Dear design office,

We buy for a group of regional water and power utilities. We are preparing a framework tender for a rubber track undercarriage chassis whose track width can be changed. Our body builders will mount small dumpers, drill rigs and access platforms on it, for work behind houses and along pipe routes. We expect to call off 300 a year.

It must carry 1,000 kg, pass an 850 mm gate, and then stand at least 950 mm wide over the tracks. The operator must be able to change the width with the load on. Please stay within 1,300 mm length, 320 kg own mass and 300 mm height to the mounting face. Leave at least 120 mm clear under the centre frame. On lawns we allow 60 kPa mean ground pressure, loaded. It must climb and park on a 20° slope, reach 1.7 km/h and give 1,150 N m at each driving wheel. The brakes must apply when the oil stops.

The bodies bolt on with eight M10 screws: four pairs, 60 mm apart within a pair, the pairs 381 mm apart lengthwise and 282 mm across. Each body supplies two travel circuits of 20 L/min at 175 bar (relief 205) on G3/8, and one of 6 L/min at 160 bar on G1/4. There is no electrical supply.

Expect mud, pressure washing and 3,200 hours of travel. The track wheels should need no greasing. Crews must be able to tension and change a track on site with hand tools. Tracks, wheel bearings and seals must be open-market articles.

Our price ceiling is 5,500 euros each, with no separate tooling charge. We assume a normal machinery maker: machining, welding, plate work, assembly and painting in house, with foundries, forges, moulders, heat treaters, platers, spring makers and hydraulics dealers within reach.

Kind regards,
Joint Purchasing Office

---

## What the ground does to it

I allow 282 kg for the chassis, so the loaded machine weighs 1,282 kg × 9.81 = 12.6 kN, or 6.3 kN a side. Three cases size most pieces:

- **Diagonal stand.** On rough ground it rests on one sprocket and the opposite idler. The sprocket lies well behind the rear beam, so that beam carries 6.3 × 728 / 438 = 10.5 kN.
- **Reversing.** With the drive at the rear, the idler then takes twice the track's pull: 2 × 0.8 × 6.3 = 10 kN at the limit of grip, and 2 × 1,350 / 0.126 = 21.4 kN at a stall.
- **Changing width under load,** with dry slides.

## Getting 150 mm a side out of a narrow frame

Each side frame hangs on two beams that slide crosswise in the centre frame. The left and right beams lie beside each other, 38 mm apart, so each can run almost the full width.

| Choice | Taken | Alternative | Why it loses |
|---|---|---|---|
| Beam layout | Side by side, 228 mm still guided when wide | In line, tips meeting when narrow | Only 39 mm stays guided; the inner reaction rises from 11.5 to 67 kN |
| Beam section | Solid 70 x 30 | Tube 70 x 30 x 5 | 184 MPa on the diagonal stand; a shock factor of two passes yield |
| Track | 180 mm | 230 mm | With 398 mm between the tracks, 858 mm narrow: too wide for the gate |
| Drive | 100 cm³ orbital motor, 5:1 planetary | 500 cm³ orbital motor, direct | The parking brake would need five times the torque |

The solid beam sees 10.5 kN × 250 mm / 24,500 mm³ = 107 MPa at the guide's mouth. Holes of 40 mm lighten its tail; at the nearest one the stress is about the same.

Deck, belly plate, six guide webs and two side webs form a closed box against twist. The beams run on greased strips, with 0.6 mm of play above and below and 1 mm at each side.

Two cylinders, 45/22 x 150, lie across the frame. Each is anchored beyond the middle and pushes its own side. Narrowing is the hard direction. At a friction of 0.5 the guides and the ground together resist with about 16 kN. The left cylinder pulls 102 mm ahead of the load's centre, which also presses the beams sideways: 16 + 2 × 0.5 × 16 × 102 / 228 = 23 kN. It pulls only 19.4 kN at 160 bar, so a dry left side can stick. A 40 mm bore would pull only 14 kN.

## Drive and track loop

The travel circuit gives 20 L/min / 100 cm³ / 5 = 40 rpm. Eleven teeth of 72 mm pitch make that 1.9 km/h. The drive is rated at 1,150 N m.

| Axis | Needed | Available |
|---|---|---|
| Sprocket | 350 N m on 20°, with 10% rolling resistance; 630 at the limit of grip | 1,150 N m, 1,350 peak |
| Width | 23 kN inward on the left, dry | 19.4 kN in, 25.4 out |
| Track tension | 21.4 kN at stall | 24 kN at 250 bar |

The price ceiling settles the motor type. At 175 bar an orbital motor is enough, and a piston motor would cost more for pressure that the bodies don't supply. Two bearings carry the drum, with the sprocket's plane between them. The drive sits in a welded bracket, whose seat and holes are machined after its own welding. It is then located by its bore and welded to the side frame, so the seat's alignment must be measured after that.

Three rollers a side, 130 mm across, run either side of the track's guide horns. The idler, 214 mm, runs between the horns. The ground run from front roller to sprocket is 698 mm, so the pressure is 12.6 kN / (2 × 0.18 × 0.698 m²) = 50 kPa.

## Keeping the track tight

A grease cylinder sets the tension, and a recoil spring lets the idler yield to a stone. The spring's preload is 35 mm × 318 N/mm = 11.1 kN, above the 10 kN that grip can produce, so reversing on level ground with a centred load doesn't move the idler. After 20 mm the mandrel's shoulder stops the yoke at 17.5 kN, where the wire's nominal stress is about 700 MPa. At full torque on a snagged track the idler load, 18.3 kN, reaches that stop. Mandrel, piston and grease take the rest, but the track is then 40 mm slack and may jump teeth. This stays open until tested; if it jumps, the spring needs more preload.

Grease moves the idler 30 mm forward. Opening the valve lets it back 36 mm, which frees 72 mm of track.

## Plate without dies

With no tooling charge and 300 a year, pressed side frames are out. Each is a folded cap over two joggled walls, 4.76 mm thick to save mass, with thicker plate where beams, cylinder and drive push.

| Pieces | Material | Process |
|---|---|---|
| Deck, belly plate, webs, strips, gussets, bulkheads, yokes, spring seats and the other flat plates | S355 | Laser-cut; some drilled and tapped |
| Caps, walls | S355 | Laser-cut, bent on the brake |
| Motor plates | S355 | Laser-cut, machined after welding |
| Guard bands | S355 | Laser-cut, rolled |
| Beams; idler guide bars | S355 bright bar | Sawn; beams also milled |
| Anchor and cover bosses; spring mandrels | S355 bar; tube | Turned |
| Cylinder pins | C45 | Turned, cross-drilled |
| Rollers, idlers | Ductile iron | Sand-cast, turned |
| Roller shafts; idler axles | C45; 42CrMo4 | Turned, ground |
| Sprockets | Wear steel 450 HB | Laser-cut, drilled, bored |
| Recoil springs | Spring steel | Coiled hot |
| Grease pistons, cylinders | C45 | Turned; pistons ground and chromed |
| Manifold | 11SMnPb30 | Sawn, milled |

Laser cutting asks for stock thicknesses and flat shapes. The castings get fillets, and machining only on treads, hub faces and bores.

Drives, valves, widening cylinders, tracks, bearings, seals and fittings are bought. The rollers use 6205 ball bearings, the idlers 30205 taper rollers, all behind cassette seals.

## Hoses, assembly and site service

Four DN5 hoses join both cylinders to a manifold inside the centre frame. Barrels and manifold stand still, so these hoses don't flex. The body's travel hoses must follow each drive through its 150 mm. The body's G1/4 connections lie under the deck's hatch; the travel ports face forward on each drive.

The frames are welded and painted first. Manifold and cylinders go into the centre frame. Each side frame gets its tensioner from the front, its rollers from below, then drive, sprocket and track. The finished track units slide in and are pinned to the cylinder rods. A window in the outer wall gives access to the grease valve. A roller drops out downward after two nuts, once the track is off.

## Check against the brief

| Target | Verdict |
|---|---|
| 1,000 kg payload | Beams 107 MPa, 214 with a shock factor of two, under S355's 345; welded frame to be tested under proof load, its fatigue to be worked out |
| 850 mm gate; 950 mm working width | Sizes met: 758 and 1,058 mm. Safe hold at the working width missed: it hangs on hoses and on the body's valves |
| Width change under load | Missed with dry guides at a friction of 0.5: the left side lacks 4 kN, and more where the ground grips at 0.8. A larger bore, a cylinder nearer the load's centre or low-friction guides must mend it; to be tested in mud and on hard ground |
| Length 1,300 mm | Met: about 1,150, 1,180 with the idler fully forward |
| Mass 320 kg | My own aim of 245 kg is missed; the pieces add up to about 282, inside the limit. To be weighed |
| Mounting face 300 mm | Met: 262 mm |
| 120 mm under the centre frame | Met: 138 mm, under the manifold's screw heads |
| 60 kPa | Met: 50 kPa |
| 20° climb; 1,150 N m | Climb met: 350 of 1,150 N m. The rating itself takes 83% of the theoretical 1,393 N m at 175 bar; the supplier must confirm it, also from standstill. Stability on the slope depends on the body, to be tested |
| 20° parking | Needs 271 N m a side; to be tested |
| 1.7 km/h | 1.9 before leakage; to be tested under load |
| Brakes apply without oil | Met: spring-applied |
| M10 pattern, oil ports | Met: 60 mm in a pair, pairs 381 x 282 mm; G3/8 and G1/4 |
| 3,200 hours, no wheel greasing | Seals and drives to be tested in mud and under a pressure washer; a roller bearing lasts (14 kN / 3.2 kN)³ × 10⁶ turns, about 18,000 hours with a whole side's weight on one roller, before side loads |
| Track service with hand tools | Grease gun, spanner and lever; to be tested |
| Open-market tracks, bearings, seals | Met for the bearings; track and 25 x 52 x 10 cassette seal to be confirmed with suppliers |
| 5,500 euros | Not costed; orbital motors and die-free plate serve it. To be worked out from quotes, with the casting patterns inside the price |

Weak spots remain. The motor guards hang 54 mm above the ground just inside each track, and their covers must come with the body's hoses. Whether that height is enough is still to be asked of the buyer. The cylinders are fed in parallel and have no lock, so the machine works only fully narrow or fully wide, held by check valves that the body must provide. If a hose behind those valves bursts, or a builder leaves them out, a track can slide in on a side slope and tip a raised platform. Before release each cylinder must therefore carry its own pilot check valve, with no hose between, and hold the loaded machine wide on such a slope with the supply hoses off. The model doesn't have these valves yet. Their place has to be worked out first: the barrels lie 2 mm apart and pass the side webs with 1.5 mm above and below, so only the ports' side is free, and there the hoses run. Each valve also needs a pilot line from its cylinder's narrowing side, and the hoses new runs. The body's own check valves must then go, and its spool must drain both lines when centred, for pilot pressure trapped behind those valves would hold the new ones open. The narrow width would then be held by friction alone, which is to be tested on a slope too. With the idler fully back there is no recoil left, so that position is only for changing tracks.

design.py (build123d, millimetres) builds the pieces and their assembly, and ends with product, the parts list, where each made piece names the folder of its shop programs. Its other words: bodies: what moves as one, the first standing still; joins: how the copies of a body hold; joints: a tree, each at 0 in the pose drawn; stops: copies that meet at the end of a range; couples: gears, screws, belts and cables; rolls: how it runs on the floor; springs: their two ends; cables: drawn only; order: each copy with the way it comes from, and how far; show: about six seconds of the product at work; along: threaded on before the wire is fixed; carries: the load of its use; yearly: how many are made in a year; spec: the ratings, loads, sizes and flows of such a product; drives: what moves each axis; tools: tool points with their payload. Part 1 of 3:

FILE: design.py
"""Rubber-track undercarriage with a hydraulically widening gauge, drawn fully widened.

x points to the drive end (the rear), the left track lies at -y. Within a track unit, w is measured
outboard from the track's centre plane.
"""
import functools
import math

from build123d import *


# Plate, in the nearest stock thicknesses
T5, T6, T10, T13, T16, T19 = 4.76, 6.35, 9.53, 12.7, 15.88, 19.05
EDGE, CAST_R, M8_CLEAR, M10_CLEAR = 0.5, 3, 9, 11  # chamfer on small turned pieces; fillet on castings; clearance holes
SOCKET_PLAY = 0.3  # in a laser-cut slot that locates a piece for welding

# Axes
LEFT, RIGHT = -1, 1
SIDES = (LEFT, RIGHT)
GAUGE, WIDEN = 878, 150  # between track centres when wide; stroke of each side
SPROCKET_X, SPROCKET_Z = 413, 156
IDLER_X, IDLER_Z, IDLER_R = -432, 165, 107  # fills the track's front bend
ROLLER_XS, ROLLER_Z, ROLLER_R = (-285, -36, 141), 103, 65
TAKE_UP, SLACKEN, RECOIL = 30, 36, 20  # idler travel: forward and back by grease, back against the spring

# Rubber track 180 x 72 x 34; levels are measured outward from its pitch line, the steel cord in the middle of the carcass
TRACK_W, PITCH, LINKS, TEETH = 180, 72, 34, 11
PITCH_R = round(TEETH * PITCH / (2 * math.pi))
LUG_TOP, CARCASS_OUT, EDGE_IN, CARCASS_IN, HORN_H = 30, 8, 1, -8.3, 25
SQUASH = 0.3  # how far a wheel presses into the rubber
HORN_GAP, HORN_SPAN, RUNWAY, TRACK_EDGE_R, SEAM_W, SEAM_H = 23, 66, 108, 2.5, 3, 1.5
LUG_PLAN = [(4, 78), (-4, 52), (-5, 40), (-19, 35), (-19, 19), (9, 19), (10, 50), (16, 78)]
LUG_DRAFT, LUG_SINK, LUG_CROWN = 22, 5, 4  # the top falls away by LUG_CROWN degrees toward the edge
RIB_PITCH, FAN_ANGLE = 7, 15  # the grooves on a lug's top, and those that fan out over its end
FIRST_CORE_X = {LEFT: -338, RIGHT: -300}  # where a core lies on each upper run

# Centre frame
DECK_Z, DECK_FRONT, DECK_REAR, DECK_HALF = 242.5, -350, 193, 195
APRON_FRONT, APRON_REAR, APRON_HALF = -225, 35, 213  # the deck's wider middle
HATCH_X, HATCH_L, HATCH_W = -79, 208, 160
PLUG_WELD_D, PLUG_WELD_YS = 10, (-110, -66, -22, 22, 66, 110)  # filled with weld, onto the slide strip below
NIPPLE_POCKET, NIPPLE_Y, NIPPLE_TAP, NIPPLE_THREAD = 16, 171, 6, 4  # the slides' grease nipples lie sunk in deck and belly plate
PAD_XS, PAD_Y, PAD_L, PAD_W, PAD_HOLE_X, PAD_HOLE_Y, PAD_TAP = (-198, 183), 120, 100, 80, 30, 21, 10
BLOCK_X, BLOCK_L, BLOCK_W, BLOCK_HOLE_X, BLOCK_TAP = 159, 36, 32, 9, 6
BEAM_W, BEAM_H, BEAM_R, BEAM_L, BEAM_LEAD = 30, 70, 2, 415, 4  # length and lead-in
BEAM_HOLE_D, BEAM_HOLES = 40, (35, 85, 135, 185)  # from the tip, where the moment is small
BEAM_PLAY, BEAM_SIDE_PLAY, BEAM_SHORT = 0.6, 1, 5  # a beam stands short in its socket, to be welded from behind too
BEAM_STEP = BEAM_W + 2 * BEAM_SIDE_PLAY + T6
BEAM_XS = {RIGHT: (-277, 161), LEFT: (-277 - BEAM_STEP, 161 - BEAM_STEP)}
WEB_H, STRIP_W = BEAM_H + 2 * BEAM_PLAY + 2 * T5, 22  # slide strips
TAB_L, TAB_H, TAB_Y = 50, 4, 140  # on each web
FLOOR_Z = DECK_Z - T10 - WEB_H  # top of the belly plate
BEAM_Z = FLOOR_Z + WEB_H / 2
STRIP_XS = [x for side in SIDES for x in BEAM_XS[side]]
WEB_XS = [x + k * BEAM_STEP for x in BEAM_XS[LEFT] for k in (-0.5, 0.5, 1.5)]
BAY_X, BAY_L = (WEB_XS[2] + WEB_XS[3]) / 2, WEB_XS[3] - WEB_XS[2] - T6  # the cylinders' room between the guides
SIDE_WEB_Y, SIDE_WEB_LAND = 150, 10  # inboard of the rod lugs when the gauge is closed; the belly plate ends this far beyond
RAM_WAY_X, RAM_WAY_L, RAM_WAY_H, WASH_HOLE_D, WASH_HOLE_XS = 33, 85, 58, 40, (-130, -60, 130)  # in a side web

# Widening cylinders: each is anchored beyond the middle and pushes its own side frame
RAM_X, ANCHOR_Y, ANCHOR_D = {RIGHT: -52, LEFT: -109}, 103, 25
RAM_BORE, RAM_D, RAM_ROD, RAM_BASE, RAM_PISTON, RAM_GLAND = 45, 55, 22, 32, 25, 33
ANCHOR_BOSS_D, ANCHOR_BOSS_L, ANCHOR_BOSS_EDGE = 38, 15, 1
RAM_PORTS = (RAM_BASE + 4, RAM_BASE + WIDEN + RAM_PISTON + 8)  # from the anchor
EYE_W, EYE_D, EYE_H, LUG_R = 104, 20, 28, 29  # the rod's pin stands EYE_W inboard of the track
PIN_PLAY = 0.3

# Side frames
FRAME_FRONT, FRAME_REAR, FRAME_HALF, FRAME_TOP, FRAME_BOTTOM = -493, 208.5, 62, 237, 86
BEND_R, CAP_EDGE, WALL_TOP, JOGGLE_Z, JOGGLE_ANGLE = 7, 201, 223, 175, 20  # the joggle is drawn out so that two air bends form it
JOGGLE_FLAT = (T5 - (2 * BEND_R + T5) * (1 - math.cos(math.radians(JOGGLE_ANGLE)))) / math.sin(math.radians(JOGGLE_ANGLE))
LOWER_IN, UPPER_IN = FRAME_HALF - T5, FRAME_HALF - 2 * T5  # inner faces below and above the joggle
NOSE_L, NOSE_H = 50, 32
RELIEF_L, RELIEF_ANGLE = 12, 65  # the cap's top is cut back, this far round its bends, to clear the track at full recoil
WINDOW_X, WINDOW_Z, WINDOW_L, WINDOW_H, WINDOW_R = 93, 190, 96, 43, 9
HORN_SLOT_W, HORN_SLOT_END, IDLER_SLOT_W, IDLER_SLOT_START, IDLER_SLOT_END = 74, -450, 30, -410, -302  # in the cap: wide for the horns, narrow for the idler's rim
SLOT_DOUBLER_L, SLOT_DOUBLER_W = 148, 92
AXLE_SLOT = 14.4  # open below, behind each washer
HOOK_X = -281
DOUBLER_XS, DOUBLER_Z, DOUBLER_H = [x - BEAM_STEP / 2 for x in BEAM_XS[RIGHT]], 180, 112
DOUBLER_L = 2 * (FRAME_REAR - DOUBLER_XS[1])  # the rear one butts on the end plate
RIB_L, RIB_W = DOUBLER_XS[1] - DOUBLER_XS[0] - DOUBLER_L, 28
MOUNT_W, SEAT_R = -78, 92  # inboard face of the motor plate
GUARD_R, GUARD_BACK, GUARD_NOSE = 102, 11, 70  # the arc's centre lies GUARD_BACK behind the sprocket's
GUARD_RIM, GUARD_W, GUARD_TAPER = -128, 58, 26  # the band narrows toward the end plate
GUARD_REACH = SPROCKET_X + GUARD_BACK - FRAME_REAR - T13
GUARD_ANGLE = math.degrees(math.asin(GUARD_R / math.hypot(GUARD_REACH, GUARD_NOSE)) - math.atan2(GUARD_NOSE, GUARD_REACH))
GUARD_LEG = math.sqrt(GUARD_REACH**2 + GUARD_NOSE**2 - GUARD_R**2)
BOSS_D, BOSS_L, BOSS_W, BOSS_ANGLE, BOSS_ALONG, BOSS_TAP = 20, 15, -108, 87, 144, 8
GUSSET_L, GUSSET_W, GUSSET_R, GUSSET_TOE, GUSSET_ZS = 88, 62, 100, 4, (130, 212)
DIAPHRAGM_X, DIAPHRAGM_LOW, DIAPHRAGM_HOLE = -195, 100, 84
GUIDE_FRONT, GUIDE_LOW, GUIDE_HIGH, SIDE_STRIP_H = -490, 135, 207, 30
UPPER_GUIDE, UPPER_GUIDE_L, LOWER_GUIDE_W, LOWER_GUIDE_H, LOWER_GUIDE_L = 12, DIAPHRAGM_X - GUIDE_FRONT, 12, 16, 132
BULKHEAD_X, BULKHEAD_LOW, SET_SCREW_D, SET_SCREW_L = 146, 157.5, 8, 16

# Rollers and idlers, greased for life behind cassette seals. A roller has two 6205 ball bearings, an idler two 30205 taper rollers back to back
BEARING_BORE, BEARING_D, BALL_W, CUP_W, CONE_W, TAPER_W = 25, 52, 15, 13, 15, 16.25
SEAT_D, JOURNAL_D = 51.98, 24.99  # N7 in the wheel, whose ring sees the load go round; g6 on the standing shaft
CLIP_T, CLIP_D, CLIP_GROOVE_D, CLIP_GROOVE_W = 1.2, 29, 23.9, 1.3  # DIN 471 25 x 1.2
END_FLOAT, SHIM_T, SHIM_D, SEAL_W = 0.2, 2, 35, 10  # a roller's float at each end; the sharp-edged ring that backs each circlip
ROLLER_SEAT, IDLER_SEAT, SHOULDER_D = 20, 8, 45  # inner face of each bearing
ROLLER_CLIP, IDLER_CLIP = ROLLER_SEAT + BALL_W + END_FLOAT + SHIM_T, IDLER_SEAT + TAPER_W + SHIM_T
ROLLER_HALF, ROLLER_HUB_HALF, ROLLER_HUB_R, ROLLER_TREAD_IN, ROLLER_DISH, ROLLER_RIM_R = 54, 50, 33, 38.5, 44, 53
WAIST_R, WAIST_HALF, WAIST_BORE = 18, 12, 26.5
STUD_D, SHAFT_HALF = 14, 83  # M14 ends
IDLER_HALF, IDLER_HUB_HALF, IDLER_HUB_R, IDLER_WEB, IDLER_RIM_R = 10.5, 40, 35, 5, 93
CHEEK_PLAY = 0.7
CHEEK_IN = UPPER_IN - CHEEK_PLAY - T10
AXLE_END_D, AXLE_STEP, AXLE_HALF, AXLE_SCREW_D = 20, CHEEK_IN - 0.5, 51.5, 6

# Tensioner, on a line above the rollers' hubs
TENSION_Z, YOKE_X, YOKE_PLAY = 185.5, -284, 1
SPRING_WIRE, SPRING_D, SPRING_COILS, SPRING_FREE, SPRING_FITTED = 16, 80, 8, 239, 204  # 318 N/mm: 11.1 kN of preload, more than a track's grip puts on the idler; 17.5 kN and 700 MPa at the stop, which a preset spring bears
SEAT_X = YOKE_X + T16 + SPRING_FITTED
MANDREL_D, MANDREL_NECK, MANDREL_BORE, MANDREL_L, TIE_BOLT_D, TIE_BOLT_L = 45, 25, 18, T16 + SPRING_FITTED, 16, 280  # the bolt catches its thread with the spring still free
PISTON_D, PISTON_L, PISTON_PLAY, PISTON_TAP, PISTON_DRILL, PISTON_LEAD = 35, 129, 0.08, 46, 53, 3
PISTON_FLATS, PISTON_FLATS_L = 30, 12  # a spanner holds the piston here while the tie bolt is tightened; they never reach the wiper
WIPER_D, WIPER_W, WIPER_LIP = 45, 7, 3  # ISO 6195 type B
GLAND_D, GLAND_AT, GLAND_W, BACK_UP_T, U_CUP_W = 43, 11, 8.5, 2, 5.8  # the seal's groove, from the cylinder's mouth
GREASE_D, GREASE_BORE_L, SPIGOT_D, SPIGOT_L = 52, 108, 25, 15
GREASE_X = SEAT_X + T13 + PISTON_L + SLACKEN - GREASE_BORE_L  # the cylinder's mouth
GREASE_L, VALVE_X, VALVE_FLAT, GREASE_WAY = BULKHEAD_X - GREASE_X, 125, 23, 14

# Travel drive: orbital motor, disc brake and one planetary stage in the turning drum
DRUM_D, DRUM_END, DRUM_FLANGE_D, SPROCKET_PCD, SPROCKET_SCREWS = 150, 80, 177, 164, 12  # flange and screws stay 4 mm inside the track's horns
HUB_PILOT_D, HUB_PCD, HUB_SCREW_ANGLES = 140, 160, [22.5 + 45 * k for k in range(8)]
HUB_FACE, HUB_BACK = -63, -47  # the hub's flange
MODULE, SUN, PLANET, RING, GEAR_FROM, GEAR_TO = 2, 13, 26, 65, 26, 58
PLANET_ORBIT, PLANET_ANGLES = MODULE * (SUN + PLANET) / 2, (0, 120, 240)
MAIN_BEARING_WS = (-32, 1)
COVER_TURN = 56
MOTOR_FACE, MOTOR_FLANGE, MOTOR_BOLT_PCD = -98, -88, 80
VALVE_SCREWS, VALVE_EAR, PORT_X, PORT_Y, PORT_W = [(-41, 41), (-41, -41)], 7, -104, 19, -97  # the ports stand a spanner's room off the motor plate
SPROCKET_ROOT_R, SPROCKET_TIP_R, ROOT_HALF, TIP_HALF = PITCH_R + CARCASS_IN, 135, 14, 10  # tooth form

# Manifold for the two widening cylinders
MANIFOLD_X, MANIFOLD_L, MANIFOLD_W, MANIFOLD_H, MANIFOLD_SCREW_X, MANIFOLD_SCREW_Y = 54, 70, 60, 50, 8, 21
WIDEN_GALLERY, NARROW_GALLERY = (18, 13, 36), (-12, -13, 14)  # where each meets the drilling from its port in the front face
GALLERIES = (WIDEN_GALLERY, NARROW_GALLERY)
G14, G38, PIPE_PITCH = 13.157, 16.662, 1.337  # G1/4 and G3/8 pipe threads, ISO 228
SPOT_D, SPOT_DEPTH = 22, 1  # the sealing face of a G1/4 port, ISO 1179

BELOW = (Align.CENTER, Align.CENTER, Align.MAX)
ABOVE = (Align.CENTER, Align.CENTER, Align.MIN)


def polar(r, degrees):
    return r * math.cos(math.radians(degrees)), r * math.sin(math.radians(degrees))


def both_halves(half):
    """A profile of (r, z) with z >= 0, completed by its mirror image."""
    return half + [(r, -z) for r, z in reversed(half)]


def turned(profile, rounded=()):
    """The solid that a closed profile of (r, z) gives about z; the `rounded` corners and their mirror images get a casting's fillet."""
    with BuildPart() as part:
        with BuildSketch(Plane.XZ) as section:
            Polygon(*profile, align=None)
            if rounded:
                fillet(section.vertices().filter_by(lambda v: any(math.dist((v.X, abs(v.Y)), corner) < 0.01 for corner in rounded)), CAST_R)
        revolve(axis=Axis.Z)
    return part.part


def ring(bore, outside, start, end):
    return turned([(bore / 2, start), (outside / 2, start), (outside / 2, end), (bore / 2, end)])


def bush(bore, outside, length, edge=EDGE):
    """A ring from z = 0 with all four edges chamfered."""
    a, b = bore / 2, outside / 2
    return turned([(a + edge, 0), (b - edge, 0), (b, edge), (b, length - edge), (b - edge, length), (a + edge, length), (a, length - edge), (a, edge)])


# ---------------------------------------------------------------- centre frame

def anchor(side):
    return RAM_X[side], -side * ANCHOR_Y


DECK_NIPPLES, BELLY_NIPPLES = [(x, s * NIPPLE_Y) for x in STRIP_XS for s in SIDES], [(x, 0) for x in STRIP_XS]
MANIFOLD_SCREWS = [(MANIFOLD_SCREW_X, s * MANIFOLD_SCREW_Y) for s in SIDES]


def make_deck():
    with BuildPart() as deck:
        with BuildSketch() as plan:
            with Locations(((DECK_FRONT + DECK_REAR) / 2, 0)):
                Rectangle(DECK_REAR - DECK_FRONT, 2 * DECK_HALF)
            with Locations(((APRON_FRONT + APRON_REAR) / 2, 0)):
                Rectangle(APRON_REAR - APRON_FRONT, 2 * APRON_HALF)
            fillet(plan.vertices(), 5)
            with Locations((HATCH_X, 0)):
                RectangleRounded(HATCH_L, HATCH_W, 12, mode=Mode.SUBTRACT)
            with Locations(*[(RAM_X[s], s * APRON_HALF) for s in SIDES]):  # over the rod pins when the gauge is closed
                SlotOverall(76, 26, rotation=90, mode=Mode.SUBTRACT)
            with Locations(*[anchor(s) for s in SIDES]):
                Circle((ANCHOR_D + PIN_PLAY) / 2, mode=Mode.SUBTRACT)
            with Locations(*[(BEAM_XS[RIGHT][0], y) for y in PLUG_WELD_YS]):
                Circle(PLUG_WELD_D / 2, mode=Mode.SUBTRACT)
            with Locations(*DECK_NIPPLES):
                Circle(NIPPLE_POCKET / 2, mode=Mode.SUBTRACT)
        extrude(amount=T10)
    return deck.part


DRAINS = [(-209, 0, 72, 190), (-85, -20, 100, 90)]  # clear of where the hoses lie
WAISTS = [(BAY_X, s * DECK_HALF, BAY_L - 2 * SIDE_WEB_LAND, 2 * (DECK_HALF - SIDE_WEB_Y - SIDE_WEB_LAND)) for s in SIDES]  # let the torch reach the side webs, and mud fall past them


def make_belly_plate():
    with BuildPart() as plate:
        with BuildSketch():
            with Locations(((DECK_FRONT + DECK_REAR) / 2, 0)):
                RectangleRounded(DECK_REAR - DECK_FRONT, 2 * DECK_HALF, 5)
            for x, y, length, width in DRAINS + WAISTS:
                with Locations((x, y)):
                    RectangleRounded(length, width, 20, mode=Mode.SUBTRACT)
            with Locations(*[(x, s * TAB_Y) for x in WEB_XS for s in SIDES]):
                Rectangle(T6 + SOCKET_PLAY, TAB_L + SOCKET_PLAY, mode=Mode.SUBTRACT)
            with Locations(*BELLY_NIPPLES):
                Circle(NIPPLE_POCKET / 2, mode=Mode.SUBTRACT)
            with Locations(*[anchor(s) for s in SIDES]):
                Circle((ANCHOR_D + PIN_PLAY) / 2, mode=Mode.SUBTRACT)
            with Locations(*[(MANIFOLD_X + x, y) for x, y in MANIFOLD_SCREWS]):
                Circle(M8_CLEAR / 2, mode=Mode.SUBTRACT)
        extrude(amount=T6)
    return plate.part


def make_guide_web():
    """The belly plate's slots space the webs by their tabs, which are then plug-welded in them"""
    with BuildPart() as web:
        with BuildSketch():
            Rectangle(2 * DECK_HALF, WEB_H)
            with Locations(*[(s * TAB_Y, -WEB_H / 2) for s in SIDES]):
                Rectangle(TAB_L, 2 * TAB_H)
        extrude(amount=T6)
    return web.part


def make_side_web():
    """Closes deck, belly plate and guides to a box against twist. A cylinder slides in through its long opening; turned round, it serves the other side"""
    with BuildPart() as web:
        with BuildSketch() as face:
            Rectangle(BAY_L - SOCKET_PLAY, WEB_H - SOCKET_PLAY)
            chamfer(face.vertices(), T6)  # clears the guide webs' fillets
            with Locations((RAM_WAY_X, 0)):
                SlotOverall(RAM_WAY_L, RAM_WAY_H, mode=Mode.SUBTRACT)
            with Locations(*[(x, 0) for x in WASH_HOLE_XS]):
                Circle(WASH_HOLE_D / 2, mode=Mode.SUBTRACT)
        extrude(amount=T5)
    return web.part


def make_anchor_boss():
    """One under the deck and one on the belly plate hold a cylinder's eye between them; a mandrel centres each on its hole for welding"""
    return bush(ANCHOR_D + PIN_PLAY, ANCHOR_BOSS_D, ANCHOR_BOSS_L, ANCHOR_BOSS_EDGE)


STRIP_HOLES = [(0, y) for y in (-NIPPLE_Y, 0, NIPPLE_Y)]


def make_slide_strip():
    """Carries a beam clear of the welds in the guide's corners. An upper strip is greased at its ends, a lower one in its middle"""
    with BuildPart() as strip:
        with BuildSketch():
            RectangleRounded(STRIP_W, 2 * DECK_HALF - 12, 3)
        extrude(amount=T5)
        with Locations(*STRIP_HOLES):
            Hole(NIPPLE_TAP / 2)  # M6
    return strip.part


PAD_HOLES = [(s * PAD_HOLE_X, PAD_HOLE_Y) for s in SIDES]
BLOCK_HOLES = [(s * BLOCK_HOLE_X, 0) for s in SIDES]


def make_mounting_pad():
    with BuildPart() as pad:
        with BuildSketch():
            RectangleRounded(PAD_L, PAD_W, 15)
        extrude(amount=T19)
        with Locations(*PAD_HOLES):
            Hole(PAD_TAP / 2)  # M10
    return pad.part


def make_deck_block():
    with BuildPart() as block:
        with BuildSketch():
            RectangleRounded(BLOCK_L, BLOCK_W, 2)
        extrude(amount=T19)
        with Locations(*BLOCK_HOLES):
            Hole(BLOCK_TAP / 2)  # M6
    return block.part


ANCHOR_GRIP, EYE_GRIP, PIN_HEAD_H, PIN_TAIL, COTTER_AT, COTTER_D = T6 + WEB_H + T10, EYE_H + 1 + 2 * T10, 6, 12, 4.5, 6.3
ANCHOR_HEAD_D, EYE_HEAD_D = 32, 35


def clevis_pin_profile(d, head_d, grip):
    r, end = d / 2, grip + PIN_TAIL
    return [(0, -PIN_HEAD_H), (head_d / 2 - 1, -PIN_HEAD_H), (head_d / 2, 1 - PIN_HEAD_H), (head_d / 2, 0), (r, 0), (r, end - 1.5), (r - 1.5, end), (0, end)]


def clevis_pin(d, head_d, grip):
    with BuildPart() as pin:
        add(turned(clevis_pin_profile(d, head_d, grip)))
        with Locations((0, 0, grip + COTTER_AT)):
            Cylinder(COTTER_D / 2, 2 * d, rotation=(0, 90, 0), mode=Mode.SUBTRACT)
    return pin.part


def make_anchor_pin():
    return clevis_pin(ANCHOR_D, ANCHOR_HEAD_D, ANCHOR_GRIP)


def make_rod_pin():
    return clevis_pin(EYE_D, EYE_HEAD_D, EYE_GRIP)


def split_pin(across):
    """ISO 1234 split pin, 6.3, along x, its legs spread round a pin of that diameter."""
    with BuildPart() as pin:
        with Locations((-2, 0, 0)):
            Cylinder(2.9, across + 12, rotation=(0, 90, 0))
        with BuildSketch():
            with Locations((-across / 2 - 11, 0)):
                SlotOverall(19, 11.5)
                SlotOverall(12, 5, mode=Mode.SUBTRACT)
            with Locations((across / 2 + 3, 0)):
                SlotOverall(20, 3, rotation=90)
        extrude(amount=2.4, both=True)
    return pin.part


# ---------------------------------------------------------------- side frames

def window():
    """The hand hole to the grease valve, in x and z."""
    with BuildSketch() as hole:
        with Locations((WINDOW_X, WINDOW_Z)):
            RectangleRounded(WINDOW_L, WINDOW_H, WINDOW_R)
    return hole.sketch


def idler_slot():
    """The opening in the cap's top, in x and w."""
    end = IDLER_SLOT_END - IDLER_SLOT_W / 2
    half = [(FRAME_FRONT, HORN_SLOT_W / 2), (HORN_SLOT_END, HORN_SLOT_W / 2), (IDLER_SLOT_START, IDLER_SLOT_W / 2), (end, IDLER_SLOT_W / 2)]
    with BuildSketch() as slot:
        Polygon(*[(x, -w) for x, w in half], *reversed(half), align=None)
        with Locations((end, 0)):
            Circle(IDLER_SLOT_W / 2)
    return slot.sketch


def frame_cap(side):
    bend_w, bend_z = LOWER_IN - BEND_R, FRAME_TOP - T5 - BEND_R
    rise, spread = polar(FRAME_HALF, RELIEF_ANGLE)
    with BuildPart() as cap:
        with BuildSketch(Plane.YZ.offset(FRAME_FRONT)) as section:
            with Locations((0, CAP_EDGE)):
                Rectangle(2 * FRAME_HALF, FRAME_TOP - CAP_EDGE, align=(Align.CENTER, Align.MIN))
                Rectangle(2 * LOWER_IN, FRAME_TOP - CAP_EDGE - T5, align=(Align.CENTER, Align.MIN), mode=Mode.SUBTRACT)
            fillet(section.vertices().group_by(Axis.Y)[-2], BEND_R)
            fillet(section.vertices().group_by(Axis.Y)[-1], BEND_R + T5)
        extrude(amount=FRAME_REAR - FRAME_FRONT)
        with BuildSketch(Plane.XY.offset(FRAME_TOP)):
            add(idler_slot())
        extrude(amount=-T5, mode=Mode.SUBTRACT)
        with BuildSketch(Plane.YZ.offset(FRAME_FRONT)):
            Polygon((-bend_w, bend_z), (bend_w, bend_z), (bend_w + spread, bend_z + rise), (-bend_w - spread, bend_z + rise), align=None)
        extrude(amount=RELIEF_L, mode=Mode.SUBTRACT)
        with BuildSketch(Plane.XZ):
            add(window())
        extrude(amount=-side * FRAME_HALF, mode=Mode.SUBTRACT)
    return cap.part


def make_left_cap():
    return frame_cap(LEFT)


def make_right_cap():
    return frame_cap(RIGHT)


def make_slot_doubler():
    """Under the cap, round the end of the idler's slot, where side thrust would spread the fork"""
    with BuildPart() as doubler:
        with BuildSketch():
            with Locations((IDLER_SLOT_START + SLOT_DOUBLER_L / 2, 0)):
                RectangleRounded(SLOT_DOUBLER_L, SLOT_DOUBLER_W, 15)
            add(idler_slot(), mode=Mode.SUBTRACT)
        extrude(amount=T5)
    return doubler.part


def wall_cutouts(hand_hole):
    """What is cut from a wall, in x and z: the nose, the rollers' slots and the hand hole."""
    with BuildSketch() as cuts:
        Polygon((FRAME_FRONT, FRAME_BOTTOM), (FRAME_FRONT + NOSE_L, FRAME_BOTTOM), (FRAME_FRONT, FRAME_BOTTOM + NOSE_H), align=None)
        with Locations(*[(x, FRAME_BOTTOM) for x in ROLLER_XS]):
            SlotOverall(2 * (ROLLER_Z - FRAME_BOTTOM) + STUD_D, AXLE_SLOT, rotation=90)
        if hand_hole:  # open to the wall's top; the cap closes it
            add(window())
            with Locations((WINDOW_X, WALL_TOP)):
                Rectangle(WINDOW_L, 2 * (WALL_TOP - WINDOW_Z))
    return cuts.sketch


def frame_wall(facing, hand_hole):
    """A wall that looks toward y = facing; its upper edge is joggled in to lie inside the cap."""
    r, (cos, sin) = BEND_R + T5 / 2, polar(1, JOGGLE_ANGLE)
    middle, kink = FRAME_HALF - T5 / 2, r * math.tan(math.radians(JOGGLE_ANGLE / 2))
    start, rise = JOGGLE_Z + kink, (JOGGLE_FLAT + 2 * kink) * cos
    with BuildPart() as wall:
        with BuildSketch(Plane.YZ.offset(FRAME_FRONT)):
            with BuildLine():
                FilletPolyline((facing * middle, FRAME_BOTTOM), (facing * middle, start), (facing * (middle - T5), start + rise), (facing * (middle - T5), WALL_TOP), radius=r)
            trace(line_width=T5)
        extrude(amount=FRAME_REAR - FRAME_FRONT, dir=(1, 0, 0))
        with BuildSketch(Plane.XZ):
            add(wall_cutouts(hand_hole))
        extrude(amount=2 * FRAME_HALF, both=True, mode=Mode.SUBTRACT)
    return wall.part


def make_left_outer_wall():
    return frame_wall(-1, True)


def make_left_inner_wall():
    return frame_wall(1, False)


def make_right_outer_wall():
    return frame_wall(1, True)


def make_right_inner_wall():
    return frame_wall(-1, False)


def make_end_plate():
    """Closes the side frame, carries the motor plate and shields the hoses; drawn in w and z."""
    outline = [(68, 71), (68, 234), (-103, 234), (-122, 207), (-154, 207), (-154, 159), (-103, 71), (-29, 71), (-20, 106), (20, 106), (29, 71)]
    with BuildPart() as plate:
        with BuildSketch() as face:
            Polygon(*outline, align=None)
            fillet(face.vertices(), 6)
        extrude(amount=T13)
    return plate.part


def guard_outline(inset):
    """The inside of the motor guard about its own centre: two straight legs and an arc."""
    r = GUARD_R - inset
    x, y = polar(r, 90 + GUARD_ANGLE)
    nose = y - (x + GUARD_REACH) * math.tan(math.radians(GUARD_ANGLE))
    with BuildSketch() as outline:
        with BuildLine():
            Polyline((x, y), (-GUARD_REACH, nose), (-GUARD_REACH, -nose), (x, -y))
            ThreePointArc((x, -y), (r, 0), (x, y))
        make_face()
    return outline.sketch


HUB_SCREWS = [polar(HUB_PCD / 2, a) for a in HUB_SCREW_ANGLES]
PILOT_PLAY = 0.06
CLAMP_HOLES, CLAMP_HOLE_D = [(s * (SEAT_R + 7), 0) for s in SIDES], 6.6  # hold the bracket on the mill


def make_motor_plate():
    """Its seat is faced, bored and drilled once band, bosses, gussets and end plate are welded on."""
    with BuildPart() as plate:
        with BuildSketch():
            with Locations((GUARD_BACK, 0)):
                add(guard_outline(T5))
        extrude(amount=T16)
        with Locations((0, 0, HUB_FACE - MOUNT_W)):
            Cylinder(SEAT_R, T16, align=ABOVE, mode=Mode.SUBTRACT)
        Hole(HUB_PILOT_D / 2)  # H8 for the drive's pilot
        with Locations(*HUB_SCREWS):
            Hole(M10_CLEAR / 2)
        with Locations(*CLAMP_HOLES):
            Hole(CLAMP_HOLE_D / 2)
        chamfer(plate.edges().filter_by(GeomType.CIRCLE).filter_by(lambda e: abs(e.radius - HUB_PILOT_D / 2) < 0.01).sort_by(Axis.Z)[-1], 1)
    return plate.part


def guard_point(r, along, sign):
    """A point at radius r from the guard's axis, carried forward along its upper (1) or lower (-1) leg."""
    (x, y), (dx, dy) = polar(r, 90 + GUARD_ANGLE), polar(along, 180 + GUARD_ANGLE)
    return x + dx, sign * (y + dy)


def make_guard_band():
    r = GUARD_R - T5 / 2
    with BuildPart() as band:
        with BuildSketch():
            with BuildLine():
                Line(guard_point(r, GUARD_LEG, 1), guard_point(r, 0, 1))
                ThreePointArc(guard_point(r, 0, 1), (r, 0), guard_point(r, 0, -1))
                Line(guard_point(r, 0, -1), guard_point(r, GUARD_LEG, -1))
            trace(line_width=T5)
        extrude(amount=GUARD_W, dir=(0, 0, 1))
        with BuildSketch(Plane.XZ):
            tangent, beyond = guard_point(r, 0, 1)[0], guard_point(r, 2 * GUARD_LEG, 1)[0]
            Polygon((beyond, 0), (tangent, 0), (beyond, 2 * GUARD_TAPER), align=None)
        extrude(amount=GUARD_R, both=True, mode=Mode.SUBTRACT)
    return band.part


BOSS_R = GUARD_R - T5 - BOSS_D / 2
BOSSES = [point for s in SIDES for point in (polar(BOSS_R, s * BOSS_ANGLE), guard_point(BOSS_R, BOSS_ALONG, s))]


def make_cover_boss():
    """Tapped M8 for the guard's cover, which comes with the host's hoses."""
    return bush(BOSS_TAP, BOSS_D, BOSS_L)


def make_gusset():
    """Its hollow edge runs out softly on both plates, so that the welds' toes see no peak"""
    with BuildPart() as gusset:
        with BuildSketch():
            with BuildLine():
                Polyline((GUSSET_TOE, GUSSET_W), (0, GUSSET_W), (0, 8), (8, 0), (GUSSET_L, 0), (GUSSET_L, GUSSET_TOE))
                RadiusArc((GUSSET_L, GUSSET_TOE), (GUSSET_TOE, GUSSET_W), GUSSET_R)
            make_face()
        extrude(amount=T13)
    return gusset.part


def make_hook():
    """Drawn in w and z."""
    outline = [(FRAME_HALF, 206), (78, 208), (90, 231), (90, 263), (79, 263), (77, 238), (FRAME_HALF, 235)]
    with BuildPart() as hook:
        with BuildSketch() as face:
            Polygon(*outline, align=None)
            fillet(face.vertices().filter_by(lambda v: v.Y > 260), 4.5)
            fillet(face.vertices().filter_by(lambda v: v.X > FRAME_HALF + 1 and v.Y < 250), 9)
        extrude(amount=T10)
    return hook.part


def make_doubler():
    """Its socket locates a beam, with land for a fillet all round; turned over, it serves the other side."""
    with BuildPart() as doubler:
        with BuildSketch():
            RectangleRounded(DOUBLER_L, DOUBLER_H, 3)
            with Locations((BEAM_STEP / 2, BEAM_Z - DOUBLER_Z)):
                RectangleRounded(BEAM_W + SOCKET_PLAY, BEAM_H + SOCKET_PLAY, BEAM_R, mode=Mode.SUBTRACT)
        extrude(amount=T16)
    return doubler.part


def make_wall_rib():
    """Leads the widening cylinder's 25 kN from the rod lugs to the doublers, which the thin wall alone couldn't"""
    with BuildPart() as rib:
        Box(RIB_L, RIB_W, T16, align=ABOVE)
    return rib.part


def make_beam():
    """Solid, for the loaded machine may stand on one sprocket and the opposite idler."""
    with BuildPart() as beam:
        with BuildSketch():
            RectangleRounded(BEAM_W, BEAM_H, BEAM_R)
        extrude(amount=BEAM_L)
        with BuildSketch(Plane.XY.offset(BEAM_L)):
            Rectangle(BEAM_W - 2 * BEAM_LEAD, BEAM_H - 2 * BEAM_LEAD)
        extrude(amount=-BEAM_L, taper=-45, mode=Mode.INTERSECT)
        with Locations(*[Pos(0, 0, BEAM_L - at) * Rot(0, 90, 0) for at in BEAM_HOLES]):
            Hole(BEAM_HOLE_D / 2)
    return beam.part


def make_rod_lug():
    with BuildPart() as lug:
        with BuildSketch():
            Circle(LUG_R)
            Rectangle(2 * LUG_R, EYE_W - FRAME_HALF, align=(Align.CENTER, Align.MIN))
            Circle((EYE_D + PIN_PLAY) / 2, mode=Mode.SUBTRACT)
        extrude(amount=T10)
    return lug.part


def guide_bar(length, width, height):
    with BuildPart() as bar:
        Box(length, width, height, align=(Align.MIN, Align.CENTER, Align.MIN))
    return bar.part


def make_upper_guide():
    return guide_bar(UPPER_GUIDE_L, UPPER_GUIDE, UPPER_GUIDE)


def make_lower_guide():
    return guide_bar(LOWER_GUIDE_L, LOWER_GUIDE_W, LOWER_GUIDE_H)


def make_side_strip():
    """Fills out the wall below its joggle, so that a yoke cheek is guided sideways at its foot too"""
    with BuildPart() as strip:
        Box(LOWER_GUIDE_L, SIDE_STRIP_H, T5, align=(Align.MIN, Align.MIN, Align.MIN))
    return strip.part


def make_bulkhead():
    """Takes the grease cylinder's thrust; drawn about the tensioner's axis."""
    top, low = FRAME_TOP - T5 - TENSION_Z, BULKHEAD_LOW - TENSION_Z
    half = [(24, low), (32, -10), (UPPER_IN, -10), (UPPER_IN, top - 8), (UPPER_IN - 8, top)]
    with BuildPart() as plate:
        with BuildSketch():
            Polygon(*half, *[(-w, z) for w, z in reversed(half)], align=None)
            Circle((SPIGOT_D + PIN_PLAY) / 2, mode=Mode.SUBTRACT)
        extrude(amount=T16)
        with Locations((0, 0, T16 / 2)):
            Cylinder(SET_SCREW_D / 2, -low, rotation=(90, 0, 0), align=ABOVE, mode=Mode.SUBTRACT)  # M8 set screw
    return plate.part


def make_diaphragm():
    """Keeps the open channel square behind the front beam, and guides the recoil spring; drawn in w and z"""
    top = FRAME_TOP - T5
    half = [(LOWER_IN, DIAPHRAGM_LOW), (LOWER_IN, JOGGLE_Z - 2), (UPPER_IN, JOGGLE_Z + 12), (UPPER_IN, top - 8), (UPPER_IN - 8, top)]
    with BuildPart() as plate:
        with BuildSketch():
            Polygon(*half, *[(-w, z) for w, z in reversed(half)], align=None)
            with Locations((0, TENSION_Z)):
                Circle(DIAPHRAGM_HOLE / 2, mode=Mode.SUBTRACT)
        extrude(amount=T6)
    return plate.part


# ---------------------------------------------------------------- rollers, idlers, sprockets

def bearing_bore(seat, face):
    """One end of a wheel's bore, from the bearing's shoulder out to the hub's face."""
    r = SEAT_D / 2
    return [(SHOULDER_D / 2, seat), (r, seat), (r, face - 1), (r + 1, face)]


def clip_groove(clip):
    """A shaft's groove for a circlip whose inner face lies at `clip`, from its outer flank inward."""
    r, floor, flank = JOURNAL_D / 2, CLIP_GROOVE_D / 2, clip + CLIP_T
    return [(r, flank), (floor, flank), (floor, flank - CLIP_GROOVE_W), (r, flank - CLIP_GROOVE_W)]


ROLLER_BORE = [(WAIST_BORE / 2, WAIST_HALF + 3), (SHOULDER_D / 2, ROLLER_SEAT - 2.5), *bearing_bore(ROLLER_SEAT, ROLLER_HUB_HALF)]
ROLLER_FACE = [(ROLLER_HUB_R - 3, ROLLER_HUB_HALF), (ROLLER_HUB_R + 3, ROLLER_DISH), (ROLLER_RIM_R - 5, ROLLER_DISH), (ROLLER_RIM_R, ROLLER_HALF), (ROLLER_R - 2, ROLLER_HALF), (ROLLER_R, ROLLER_HALF - 2)]
ROLLER_WAIST = [(ROLLER_R, ROLLER_TREAD_IN), (ROLLER_R - 8, ROLLER_TREAD_IN - 4), (ROLLER_HUB_R + 3, HORN_SPAN / 2 - 1), (ROLLER_HUB_R, HORN_SPAN / 2 - 4),
                (ROLLER_HUB_R, WAIST_HALF + 5), (WAIST_R, WAIST_HALF - 1)]
ROLLER_FILLETS = [ROLLER_BORE[1], *ROLLER_FACE[1:3], *ROLLER_WAIST[1:]]


def make_roller():
    """Two treads that run either side of the track's horns. Their bevels clear the recoil spring, and the waist lets the idler come close"""
    return turned(both_halves(ROLLER_BORE + ROLLER_FACE + ROLLER_WAIST), ROLLER_FILLETS)


def shaft_end(d, end, step, lead):
    """From a shaft's tip, over an end of diameter d and its shoulder, to the lead-in for bearings and seals."""
    r = JOURNAL_D / 2
    return [(0, end), (d / 2 - lead, end), (d / 2, end - lead), (d / 2, step), (r - 0.8, step), (r, step - 2)]


SHAFT_END, AXLE_END = shaft_end(STUD_D, SHAFT_HALF, LOWER_IN, 1.5), shaft_end(AXLE_END_D, AXLE_HALF, AXLE_STEP, 1)


def make_roller_shaft():
    """Its shoulders are clamped between the walls, so the nuts' pull passes through no bearing."""
    return turned(both_halves(SHAFT_END + clip_groove(ROLLER_CLIP)))


IDLER_BORE = bearing_bore(IDLER_SEAT, IDLER_HUB_HALF)
IDLER_FACE = [(IDLER_HUB_R - 1, IDLER_HUB_HALF), (IDLER_HUB_R + 1, IDLER_WEB + 6), (IDLER_HUB_R + 7, IDLER_WEB), (IDLER_RIM_R - 6, IDLER_WEB), (IDLER_RIM_R, IDLER_HALF), (IDLER_R - 2, IDLER_HALF), (IDLER_R, IDLER_HALF - 2)]
IDLER_FILLETS = IDLER_FACE[1:4]


def make_idler():
    """Runs on the cores between the track's horns."""
    return turned(both_halves(IDLER_BORE + IDLER_FACE), IDLER_FILLETS)


def make_idler_axle():
    """Makes one sealed unit with wheel and bearings; its ends slide into the slots of the yoke's cheeks."""
    return turned(both_halves(AXLE_END + clip_groove(IDLER_CLIP)))


SPROCKET_HOLES = [polar(SPROCKET_PCD / 2, k * 360 / SPROCKET_SCREWS) for k in range(SPROCKET_SCREWS)]


def make_sprocket():
    """A root lies on +x."""
    step, corners = 360 / TEETH, []
    for k in range(TEETH):
        for turn, r, across in ((0, SPROCKET_ROOT_R, -ROOT_HALF), (0, SPROCKET_ROOT_R, ROOT_HALF), (step / 2, SPROCKET_TIP_R, -TIP_HALF), (step / 2, SPROCKET_TIP_R, TIP_HALF)):
            corners.append(Vector(r, across).rotate(Axis.Z, k * step + turn))
    with BuildPart() as sprocket:
        with BuildSketch() as face:
            Polygon(*corners, align=None)
            fillet(face.vertices(), 8)
        extrude(amount=T19)
        Hole(DRUM_D / 2)  # H8 on the drum's pilot
        with Locations(*SPROCKET_HOLES):
            Hole(M8_CLEAR / 2)
        chamfer(sprocket.edges().filter_by(GeomType.CIRCLE).filter_by(lambda e: abs(e.radius - DRUM_D / 2) < 0.01).sort_by(Axis.Z)[-1], 1)
    return sprocket.part


# ---------------------------------------------------------------- tensioners

CHEEK_LOW, CHEEK_HIGH, ARM_LOW = GUIDE_LOW, GUIDE_HIGH - YOKE_PLAY, ROLLER_Z + ROLLER_R + 3
CHEEK_NOSE, CHEEK_SLOT = 32, AXLE_END_D + PIN_PLAY


def make_yoke_cheek():
    """Slides between the guide bars; its arm passes over the first roller. The track holds the axle in its slot. Drawn about the idler's axis."""
    low, high, arm, end = CHEEK_LOW - IDLER_Z, CHEEK_HIGH - IDLER_Z, ARM_LOW - IDLER_Z, YOKE_X + T16 + 8 - IDLER_X
    with BuildPart() as cheek:
        with BuildSketch() as face:
            Polygon((-CHEEK_NOSE, low), (30, low), (90, arm), (end, arm), (end, high), (-CHEEK_NOSE, high), align=None)
            with Locations((-CHEEK_NOSE, 0)):
                SlotCenterToCenter(2 * CHEEK_NOSE, CHEEK_SLOT, mode=Mode.SUBTRACT)
            fillet(face.vertices().filter_by(lambda v: abs(v.X) > 1), 5)
        extrude(amount=T10)
        with Locations((0, 0, T10 / 2)):
            Cylinder(AXLE_SCREW_D / 2, -low, rotation=(90, 0, 0), align=ABOVE, mode=Mode.SUBTRACT)  # M6 set screw
    return cheek.part


def make_yoke_plate():
    """The spring's front seat, drawn about the tensioner's axis."""
    low, high = ARM_LOW - TENSION_Z, CHEEK_HIGH - TENSION_Z
    half = [(20, -38), (32, -25), (32, low), (CHEEK_IN, low), (CHEEK_IN, high), (37, high), (37, 25), (22, 38)]
    with BuildPart() as plate:
        with BuildSketch():
            Polygon(*half, *[(-w, z) for w, z in reversed(half)], align=None)
            Circle((MANDREL_NECK + 0.6) / 2, mode=Mode.SUBTRACT)
        extrude(amount=T16)
    return plate.part


def make_recoil_spring():
    return ring(SPRING_D - 2 * SPRING_WIRE, SPRING_D, 0, SPRING_FITTED)


MANDREL_PROFILE = [(MANDREL_NECK / 2 - EDGE, 0), (MANDREL_NECK / 2, EDGE), (MANDREL_NECK / 2, T16 + RECOIL), (MANDREL_D / 2, T16 + RECOIL)]


def make_spring_mandrel():
    """Centres the spring and sets its fitted length; the yoke slides on its neck, and its shoulder ends the recoil before the spring goes solid."""
    return turned([(MANDREL_BORE / 2, 0), *MANDREL_PROFILE, (MANDREL_D / 2, MANDREL_L), (MANDREL_BORE / 2, MANDREL_L)])


def make_spring_seat():
    return ring(17, SPRING_D, 0, T13)


def make_grease_piston():
    """A plain chromed plunger; the seals sit in the cylinder's mouth, so the bore behind them sees only grease."""
    r = (PISTON_D - PISTON_PLAY) / 2
    with BuildPart() as piston:
        add(turned([(0, 0), (r - 1, 0), (r, 1), (r, PISTON_L - PISTON_LEAD), (r - 1, PISTON_L), (0, PISTON_L)]))
        Cylinder(TIE_BOLT_D / 2, PISTON_TAP, align=ABOVE, mode=Mode.SUBTRACT)  # M16 for the tie bolt
        Cylinder(TIE_BOLT_D / 2 - 1, PISTON_DRILL, align=ABOVE, mode=Mode.SUBTRACT)
        with Locations(*[(0, s * (PISTON_FLATS + PISTON_D) / 2, 0) for s in SIDES]):
            Box(PISTON_D, PISTON_D, PISTON_FLATS_L, align=ABOVE, mode=Mode.SUBTRACT)
    return piston.part


VALVE_AT, VALVE_D, VALVE_TAP, VALVE_PAD = VALVE_X - GREASE_X, 12, 16, 26
VALVE_THREAD, VALVE_RING_T = 14, 1.5
GREASE_WAY_L = VALVE_AT + 8
GREASE_MOUTH = [(WIPER_D / 2 + EDGE, 0), (WIPER_D / 2, EDGE), (WIPER_D / 2, WIPER_W), (PISTON_D / 2 + EDGE, WIPER_W), (PISTON_D / 2, WIPER_W + EDGE)]


def make_grease_cylinder():
    """Open at z = 0; the valve's port looks along +y."""
    r, bore, spigot, end = GREASE_D / 2, PISTON_D / 2, SPIGOT_D / 2, GREASE_L + SPIGOT_L
    with BuildPart() as cylinder:
        add(turned([*reversed(GREASE_MOUTH), (r - 1, 0), (r, 1), (r, GREASE_L - 1), (r - 1, GREASE_L), (spigot, GREASE_L), (spigot, end - 2), (spigot - 2, end), (0, end),
                    (0, GREASE_WAY_L), (GREASE_WAY / 2, GREASE_WAY_L), (GREASE_WAY / 2, GREASE_BORE_L), (bore, GREASE_BORE_L)]))
        with Locations((0, 0, GLAND_AT)):
            Cylinder(GLAND_D / 2, GLAND_W, align=ABOVE, mode=Mode.SUBTRACT)
        with Locations(Plane(origin=(0, VALVE_FLAT, VALVE_AT), x_dir=(1, 0, 0), z_dir=(0, 1, 0))):
            Box(GREASE_D, VALVE_PAD, 10, align=ABOVE, mode=Mode.SUBTRACT)
            Cylinder(VALVE_D / 2, VALVE_TAP, align=BELOW, mode=Mode.SUBTRACT)  # M12 for the grease valve
            Cylinder(10.2 / 2, VALVE_FLAT, align=BELOW, mode=Mode.SUBTRACT)
    return cylinder.part


# ---------------------------------------------------------------- manifold

STUD_L, PORT_TAP, PORT_DRILL = 12, 14, 11.8  # G1/4 stud ends and ports, ISO 1179
PORT_DEPTH, OIL_WAY, MANIFOLD_TAP, MANIFOLD_DRILL = 17, 8, 16, 20
SIDE_SPOT, FRONT_SPOT = MANIFOLD_W / 2 - SPOT_DEPTH, MANIFOLD_L / 2 - SPOT_DEPTH


def make_manifold():
    """Two galleries along y with a G1/4 port at each end for a cylinder; the host's two ports look forward, under the deck's hatch. All six are spot-faced."""
    with BuildPart() as block:
        Box(MANIFOLD_L, MANIFOLD_W, MANIFOLD_H, align=ABOVE)
        for x, y, z in GALLERIES:
            ends, front = [Plane(origin=(x, s * SIDE_SPOT, z), z_dir=(0, s, 0)) for s in SIDES], Plane(origin=(-FRONT_SPOT, y, z), z_dir=(-1, 0, 0))
            with Locations(*ends, front):
                Cylinder(SPOT_D / 2, SPOT_DEPTH, align=ABOVE, mode=Mode.SUBTRACT)
                Cylinder(G14 / 2, PORT_TAP, align=BELOW, mode=Mode.SUBTRACT)
            with Locations(*ends):
                Cylinder(PORT_DRILL / 2, SIDE_SPOT, align=BELOW, mode=Mode.SUBTRACT)
            with Locations(front):
                Cylinder(PORT_DRILL / 2, PORT_DEPTH, align=BELOW, mode=Mode.SUBTRACT)
                Cylinder(OIL_WAY / 2, FRONT_SPOT + x, align=BELOW, mode=Mode.SUBTRACT)
        with Locations(*MANIFOLD_SCREWS):
            Cylinder(8 / 2, MANIFOLD_TAP, align=ABOVE, mode=Mode.SUBTRACT)  # M8
            Cylinder(6.8 / 2, MANIFOLD_DRILL, align=ABOVE, mode=Mode.SUBTRACT)
    return block.part

# ---------------------------------------------------------------- bought: rubber track

def pitch_line():
    """The track's pitch line in the plane y = 0, from the top of the idler over the sprocket and back under the rollers."""
    wheels = [(Vector(IDLER_X, 0, IDLER_Z), IDLER_R - SQUASH - CARCASS_IN), (Vector(SPROCKET_X, 0, SPROCKET_Z), PITCH_R), (Vector(ROLLER_XS[0], 0, ROLLER_Z), ROLLER_R - SQUASH - CARCASS_IN)]
    normals = []
    for (a, ra), (b, rb) in zip(wheels, wheels[1:] + wheels[:1]):
        normals.append((b - a).normalized().rotate(Axis.Y, -math.degrees(math.acos((ra - rb) / (b - a).length))))
    edges = []
    for k, (a, ra) in enumerate(wheels):
        (b, rb), out, onward = wheels[(k + 1) % 3], normals[k], normals[(k + 1) % 3]
        edges.append(Edge.make_line(a + out * ra, b + out * rb))
        edges.append(Edge.make_tangent_arc(b + out * rb, out.rotate(Axis.Y, 90), b + onward * rb))
    return edges


def link_places(side, offset=0.0):
    """A plane at each core (or offset pitches past it): x along the track, z outward."""
    edges = pitch_line()
    length, places = sum(e.length for e in edges), []
    for k in range(LINKS):
        s = (FIRST_CORE_X[side] - IDLER_X + (k + offset) * length / LINKS) % length
        for edge in edges:
            if s <= edge.length:
                break
            s -= edge.length
        along = edge.tangent_at(s / edge.length)
        places.append(Plane(origin=edge.position_at(s / edge.length), x_dir=along, z_dir=along.rotate(Axis.Y, -90)))
    return places


@functools.cache
def track_link():
    """What stands on the carcass at one core: two ribbed lugs outside, two guide horns inside."""
    depth = LUG_TOP - CARCASS_OUT + LUG_SINK
    with BuildPart() as link:
        with BuildSketch(Plane.XY.offset(LUG_TOP)):
            Polygon(*LUG_PLAN, align=None)
        with BuildSketch(Plane.XY.offset(LUG_TOP - depth)):
            offset(Polygon(*LUG_PLAN, align=None), depth * math.tan(math.radians(LUG_DRAFT)), kind=Kind.INTERSECTION)
        loft(ruled=True)
        crown = Pos(0, RUNWAY / 2 - 6, LUG_TOP) * Rot(-LUG_CROWN, 0, 0)
        with Locations(crown):
            Box(80, 60, 10, align=(Align.CENTER, Align.MIN, Align.MIN), mode=Mode.SUBTRACT)
        with Locations(*[Pos(0, 24 + k * RIB_PITCH, LUG_TOP) for k in range(4)], *[crown * Pos(0, 4 + k * RIB_PITCH) for k in range(4)]):  # fine ribs on the tread
            Box(60, 2.5, 1.4, mode=Mode.SUBTRACT)
        for fan in (-1, 0, 1):  # and a fan of them on the lug's end
            with Locations(Pos(10 + 3.5 * fan, LUG_PLAN[0][1], LUG_TOP) * Rot(LUG_DRAFT, 0, 0) * Rot(0, -FAN_ANGLE * fan, 0)):
                Box(2.4, 2.4, 19, align=BELOW, mode=Mode.SUBTRACT)
        with BuildSketch(Plane.XY.offset(CARCASS_IN + 3)):
            with Locations((0, (HORN_GAP + HORN_SPAN) / 4)):
                Rectangle(32, (HORN_SPAN - HORN_GAP) / 2)
        with BuildSketch(Plane.XY.offset(CARCASS_IN - HORN_H)):
            with Locations((0, 21)):
                Rectangle(16, 12)
        loft(ruled=True)
        mirror(about=Plane.XZ)
    return link.part


def rubber_track(side):
    half = [(SEAM_W / 2, CARCASS_OUT + SEAM_H), (SEAM_W, CARCASS_OUT), (TRACK_W / 2, CARCASS_OUT), (TRACK_W / 2, EDGE_IN), (RUNWAY / 2, CARCASS_IN)]
    edges = pitch_line()
    along = edges[0].tangent_at(0)
    with BuildPart() as pocket:  # for a sprocket's tooth
        for level, length in ((CARCASS_IN - 4, 46), (CARCASS_OUT + 10, 28)):
            with BuildSketch(Plane.XY.offset(level)):
                Rectangle(length, HORN_GAP - 1)
        loft(ruled=True)
    with BuildPart() as track:
        with BuildSketch(Plane(origin=edges[0].position_at(0), x_dir=(0, 1, 0), z_dir=along)) as carcass:
            Polygon(*half, *[(-w, level) for w, level in reversed(half)], align=None)
            fillet(carcass.vertices().filter_by(lambda v: abs(v.X) > RUNWAY / 2 + 1), TRACK_EDGE_R)
        sweep(path=Wire(edges), is_frenet=False)
        with Locations(*link_places(side, 0.5)):
            add(pocket.part, mode=Mode.SUBTRACT)
        with Locations(*link_places(side)):
            add(track_link(), clean=False)
    return track.part


def make_left_track():
    return rubber_track(LEFT)


def make_right_track():
    return rubber_track(RIGHT)


def sprocket_turn(side):
    """The angle about the drive's axis that lays a root of the sprocket under a core."""
    core = max(link_places(side), key=lambda place: place.origin.X).origin
    return -side * math.degrees(math.atan2(core.Z - SPROCKET_Z, core.X - SPROCKET_X))


# ---------------------------------------------------------------- bought: travel drive, along z = w

def gear_outline(teeth, tip, root, thin):
    """Involute teeth of 20 degrees, one of them on +x, made thinner by `thin` mm at the pitch circle."""
    r = MODULE * teeth / 2
    base = r * math.cos(math.radians(20))
    involute = lambda radius: math.degrees(math.tan(a := math.acos(min(base / radius, 1))) - a)
    half = lambda radius: 90 / teeth - math.degrees(thin / 2 / r) + involute(r) - involute(radius)
    radii = (root, (max(root, base) + tip) / 2, tip)
    with BuildLine() as tooth:
        ThreePointArc(*[polar(radius, -half(radius)) for radius in radii])
        Line(polar(tip, -half(tip)), polar(tip, half(tip)))
        ThreePointArc(*[polar(radius, half(radius)) for radius in reversed(radii)])
        Line(polar(root, half(root)), polar(root, 360 / teeth - half(root)))
    return Face(Wire([edge.rotate(Axis.Z, k * 360 / teeth) for k in range(teeth) for edge in tooth.edges()]))


PLANET_PINS = [polar(PLANET_ORBIT, a) for a in PLANET_ANGLES]


def make_drive_hub():
    """The fixed spindle: pilot and flange for the frame, bearing seats, room for motor and brake, and the planets' pins."""
    pilot = (HUB_PILOT_D - PILOT_PLAY) / 2
    with BuildPart() as hub:
        add(turned([(40, MOUNT_W), (pilot - 1, MOUNT_W), (pilot, MOUNT_W + 1), (pilot, HUB_FACE), (90, HUB_FACE), (90, HUB_BACK), (72.5, HUB_BACK), (72.5, -50), (60, -50), (60, -33.5), (54.5, -33.5), (54.5, -32),
                    (50, -32), (50, GEAR_FROM - 1), (16, GEAR_FROM - 1), (16, 8), (40, 8)]))
        with Locations(*[(x, y, GEAR_FROM - 1) for x, y in PLANET_PINS]):
            Cylinder(10, GEAR_TO - GEAR_FROM + 6, align=ABOVE)
        with Locations(*[(x, y, HUB_FACE) for x, y in HUB_SCREWS]):
            Cylinder(10 / 2, HUB_BACK - HUB_FACE, align=ABOVE, mode=Mode.SUBTRACT)  # M10
    return hub.part


def make_drive_drum():
    """The turning housing, with the sprocket's flange and the ring gear."""
    r, flange, face = (DRUM_D - PILOT_PLAY) / 2, DRUM_FLANGE_D / 2, -T19 / 2
    with BuildPart() as drum:
        add(turned([(72, HUB_BACK + 1.5), (77, HUB_BACK + 1.5), (77, -24), (flange, -24), (flange, face), (r, face), (r, DRUM_END), (69, DRUM_END), (69, 77.5), (71, 77.5), (71, 75),
                    (69, 75), (69, 66), (68, 66), (68, GEAR_TO + 1), (63, GEAR_TO + 1), (63, GEAR_FROM - 1), (68, GEAR_FROM - 1), (68, 16), (62.5, 16), (62.5, 1), (59, 1), (59, -19),
                    (62.5, -19), (62.5, -34), (72, -34)], rounded=[(r, DRUM_END)]))
        with BuildSketch(Plane.XY.offset(GEAR_FROM - 2)):
            add(gear_outline(RING, MODULE * (RING / 2 + 1.25), MODULE * (RING / 2 - 1) - 0.5, -0.25))
        extrude(amount=GEAR_TO - GEAR_FROM + 4, mode=Mode.SUBTRACT)
        with Locations(*[(x, y, face) for x, y in SPROCKET_HOLES]):
            Cylinder(8 / 2, 15, align=BELOW, mode=Mode.SUBTRACT)  # M8
    return drum.part


COVER_FACE, OIL_PLUG_XS, RATING_PLATE_X, RIVET_YS = DRUM_END - 0.5, (0, 54), -30, (-29, 29)


def make_gear_cover():
    with BuildPart() as cover:
        add(turned([(0, 68), (62, 68), (62, 66), (69, 66), (69, 69), (66.8, 69), (66.8, 72.6), (69, 72.6), (69, 75), (66, 75), (66, COVER_FACE - 1), (65, COVER_FACE), (0, COVER_FACE)]))
        with Locations(*[(x, 0, COVER_FACE) for x in OIL_PLUG_XS]):
            CounterBoreHole(5, 8.5, 3)
        with Locations((27, 0, COVER_FACE)):
            Cylinder(15.5, 1.2, align=BELOW, mode=Mode.SUBTRACT)
            Cylinder(13.5, 1.2, align=BELOW)
        with Locations((RATING_PLATE_X - 3, 0, COVER_FACE)):
            Box(35, 68, 2, align=BELOW, mode=Mode.SUBTRACT)
        with Locations(*[(RATING_PLATE_X, y, COVER_FACE - 2) for y in RIVET_YS]):
            Hole(1.25, 4)
    return cover.part


def make_rating_plate():
    with BuildPart() as plate:
        Box(26, 66, 0.8, align=ABOVE)
        with Locations(*[(0, y, 0.8) for y in RIVET_YS]):  # drive rivets
            Cone(2.2, 1.2, 1.1, align=ABOVE)
            Cylinder(1.25, 4.5, align=BELOW)
    return plate.part


def make_oil_plug():
    with BuildPart() as plug:
        Cylinder(7, 3, align=ABOVE)
        Cylinder(5, 8, align=BELOW)
        with BuildSketch(Plane.XY.offset(3)):
            RegularPolygon(2.5, 6, major_radius=False)
        extrude(amount=-5, mode=Mode.SUBTRACT)
    return plug.part


def spline():
    """Joins the sun's shaft to the motor and to the brake's discs."""
    with BuildSketch() as section:
        Circle(10.5)
        with PolarLocations(10.5, 6):
            Rectangle(4, 5)
    return section.sketch


def make_brake_disc():
    with BuildPart() as disc:
        with BuildSketch():
            Circle(37)
            add(spline(), mode=Mode.SUBTRACT)
        extrude(amount=1.95)
    return disc.part


def make_sun_shaft():
    with BuildPart() as shaft:
        add(turned([(0, 8), (10, 8), (10, GEAR_TO), (6, GEAR_TO), (6, 67.5), (0, 67.5)]))
        with BuildSketch(Plane.XY.offset(-50)):
            add(spline())
        extrude(amount=58)
        with BuildSketch(Plane.XY.offset(GEAR_FROM)):
            add(gear_outline(SUN, MODULE * (SUN / 2 + 1), MODULE * (SUN / 2 - 1.25), 0.3))
        extrude(amount=GEAR_TO - GEAR_FROM)
    return shaft.part


def make_planet():
    with BuildPart() as planet:
        with BuildSketch(Plane.XY.offset(GEAR_FROM)):
            add(gear_outline(PLANET, MODULE * (PLANET / 2 + 0.9), MODULE * (PLANET / 2 - 1.25), 0.3))
            Circle(13.05, mode=Mode.SUBTRACT)
        extrude(amount=GEAR_TO - GEAR_FROM)
    return planet.part
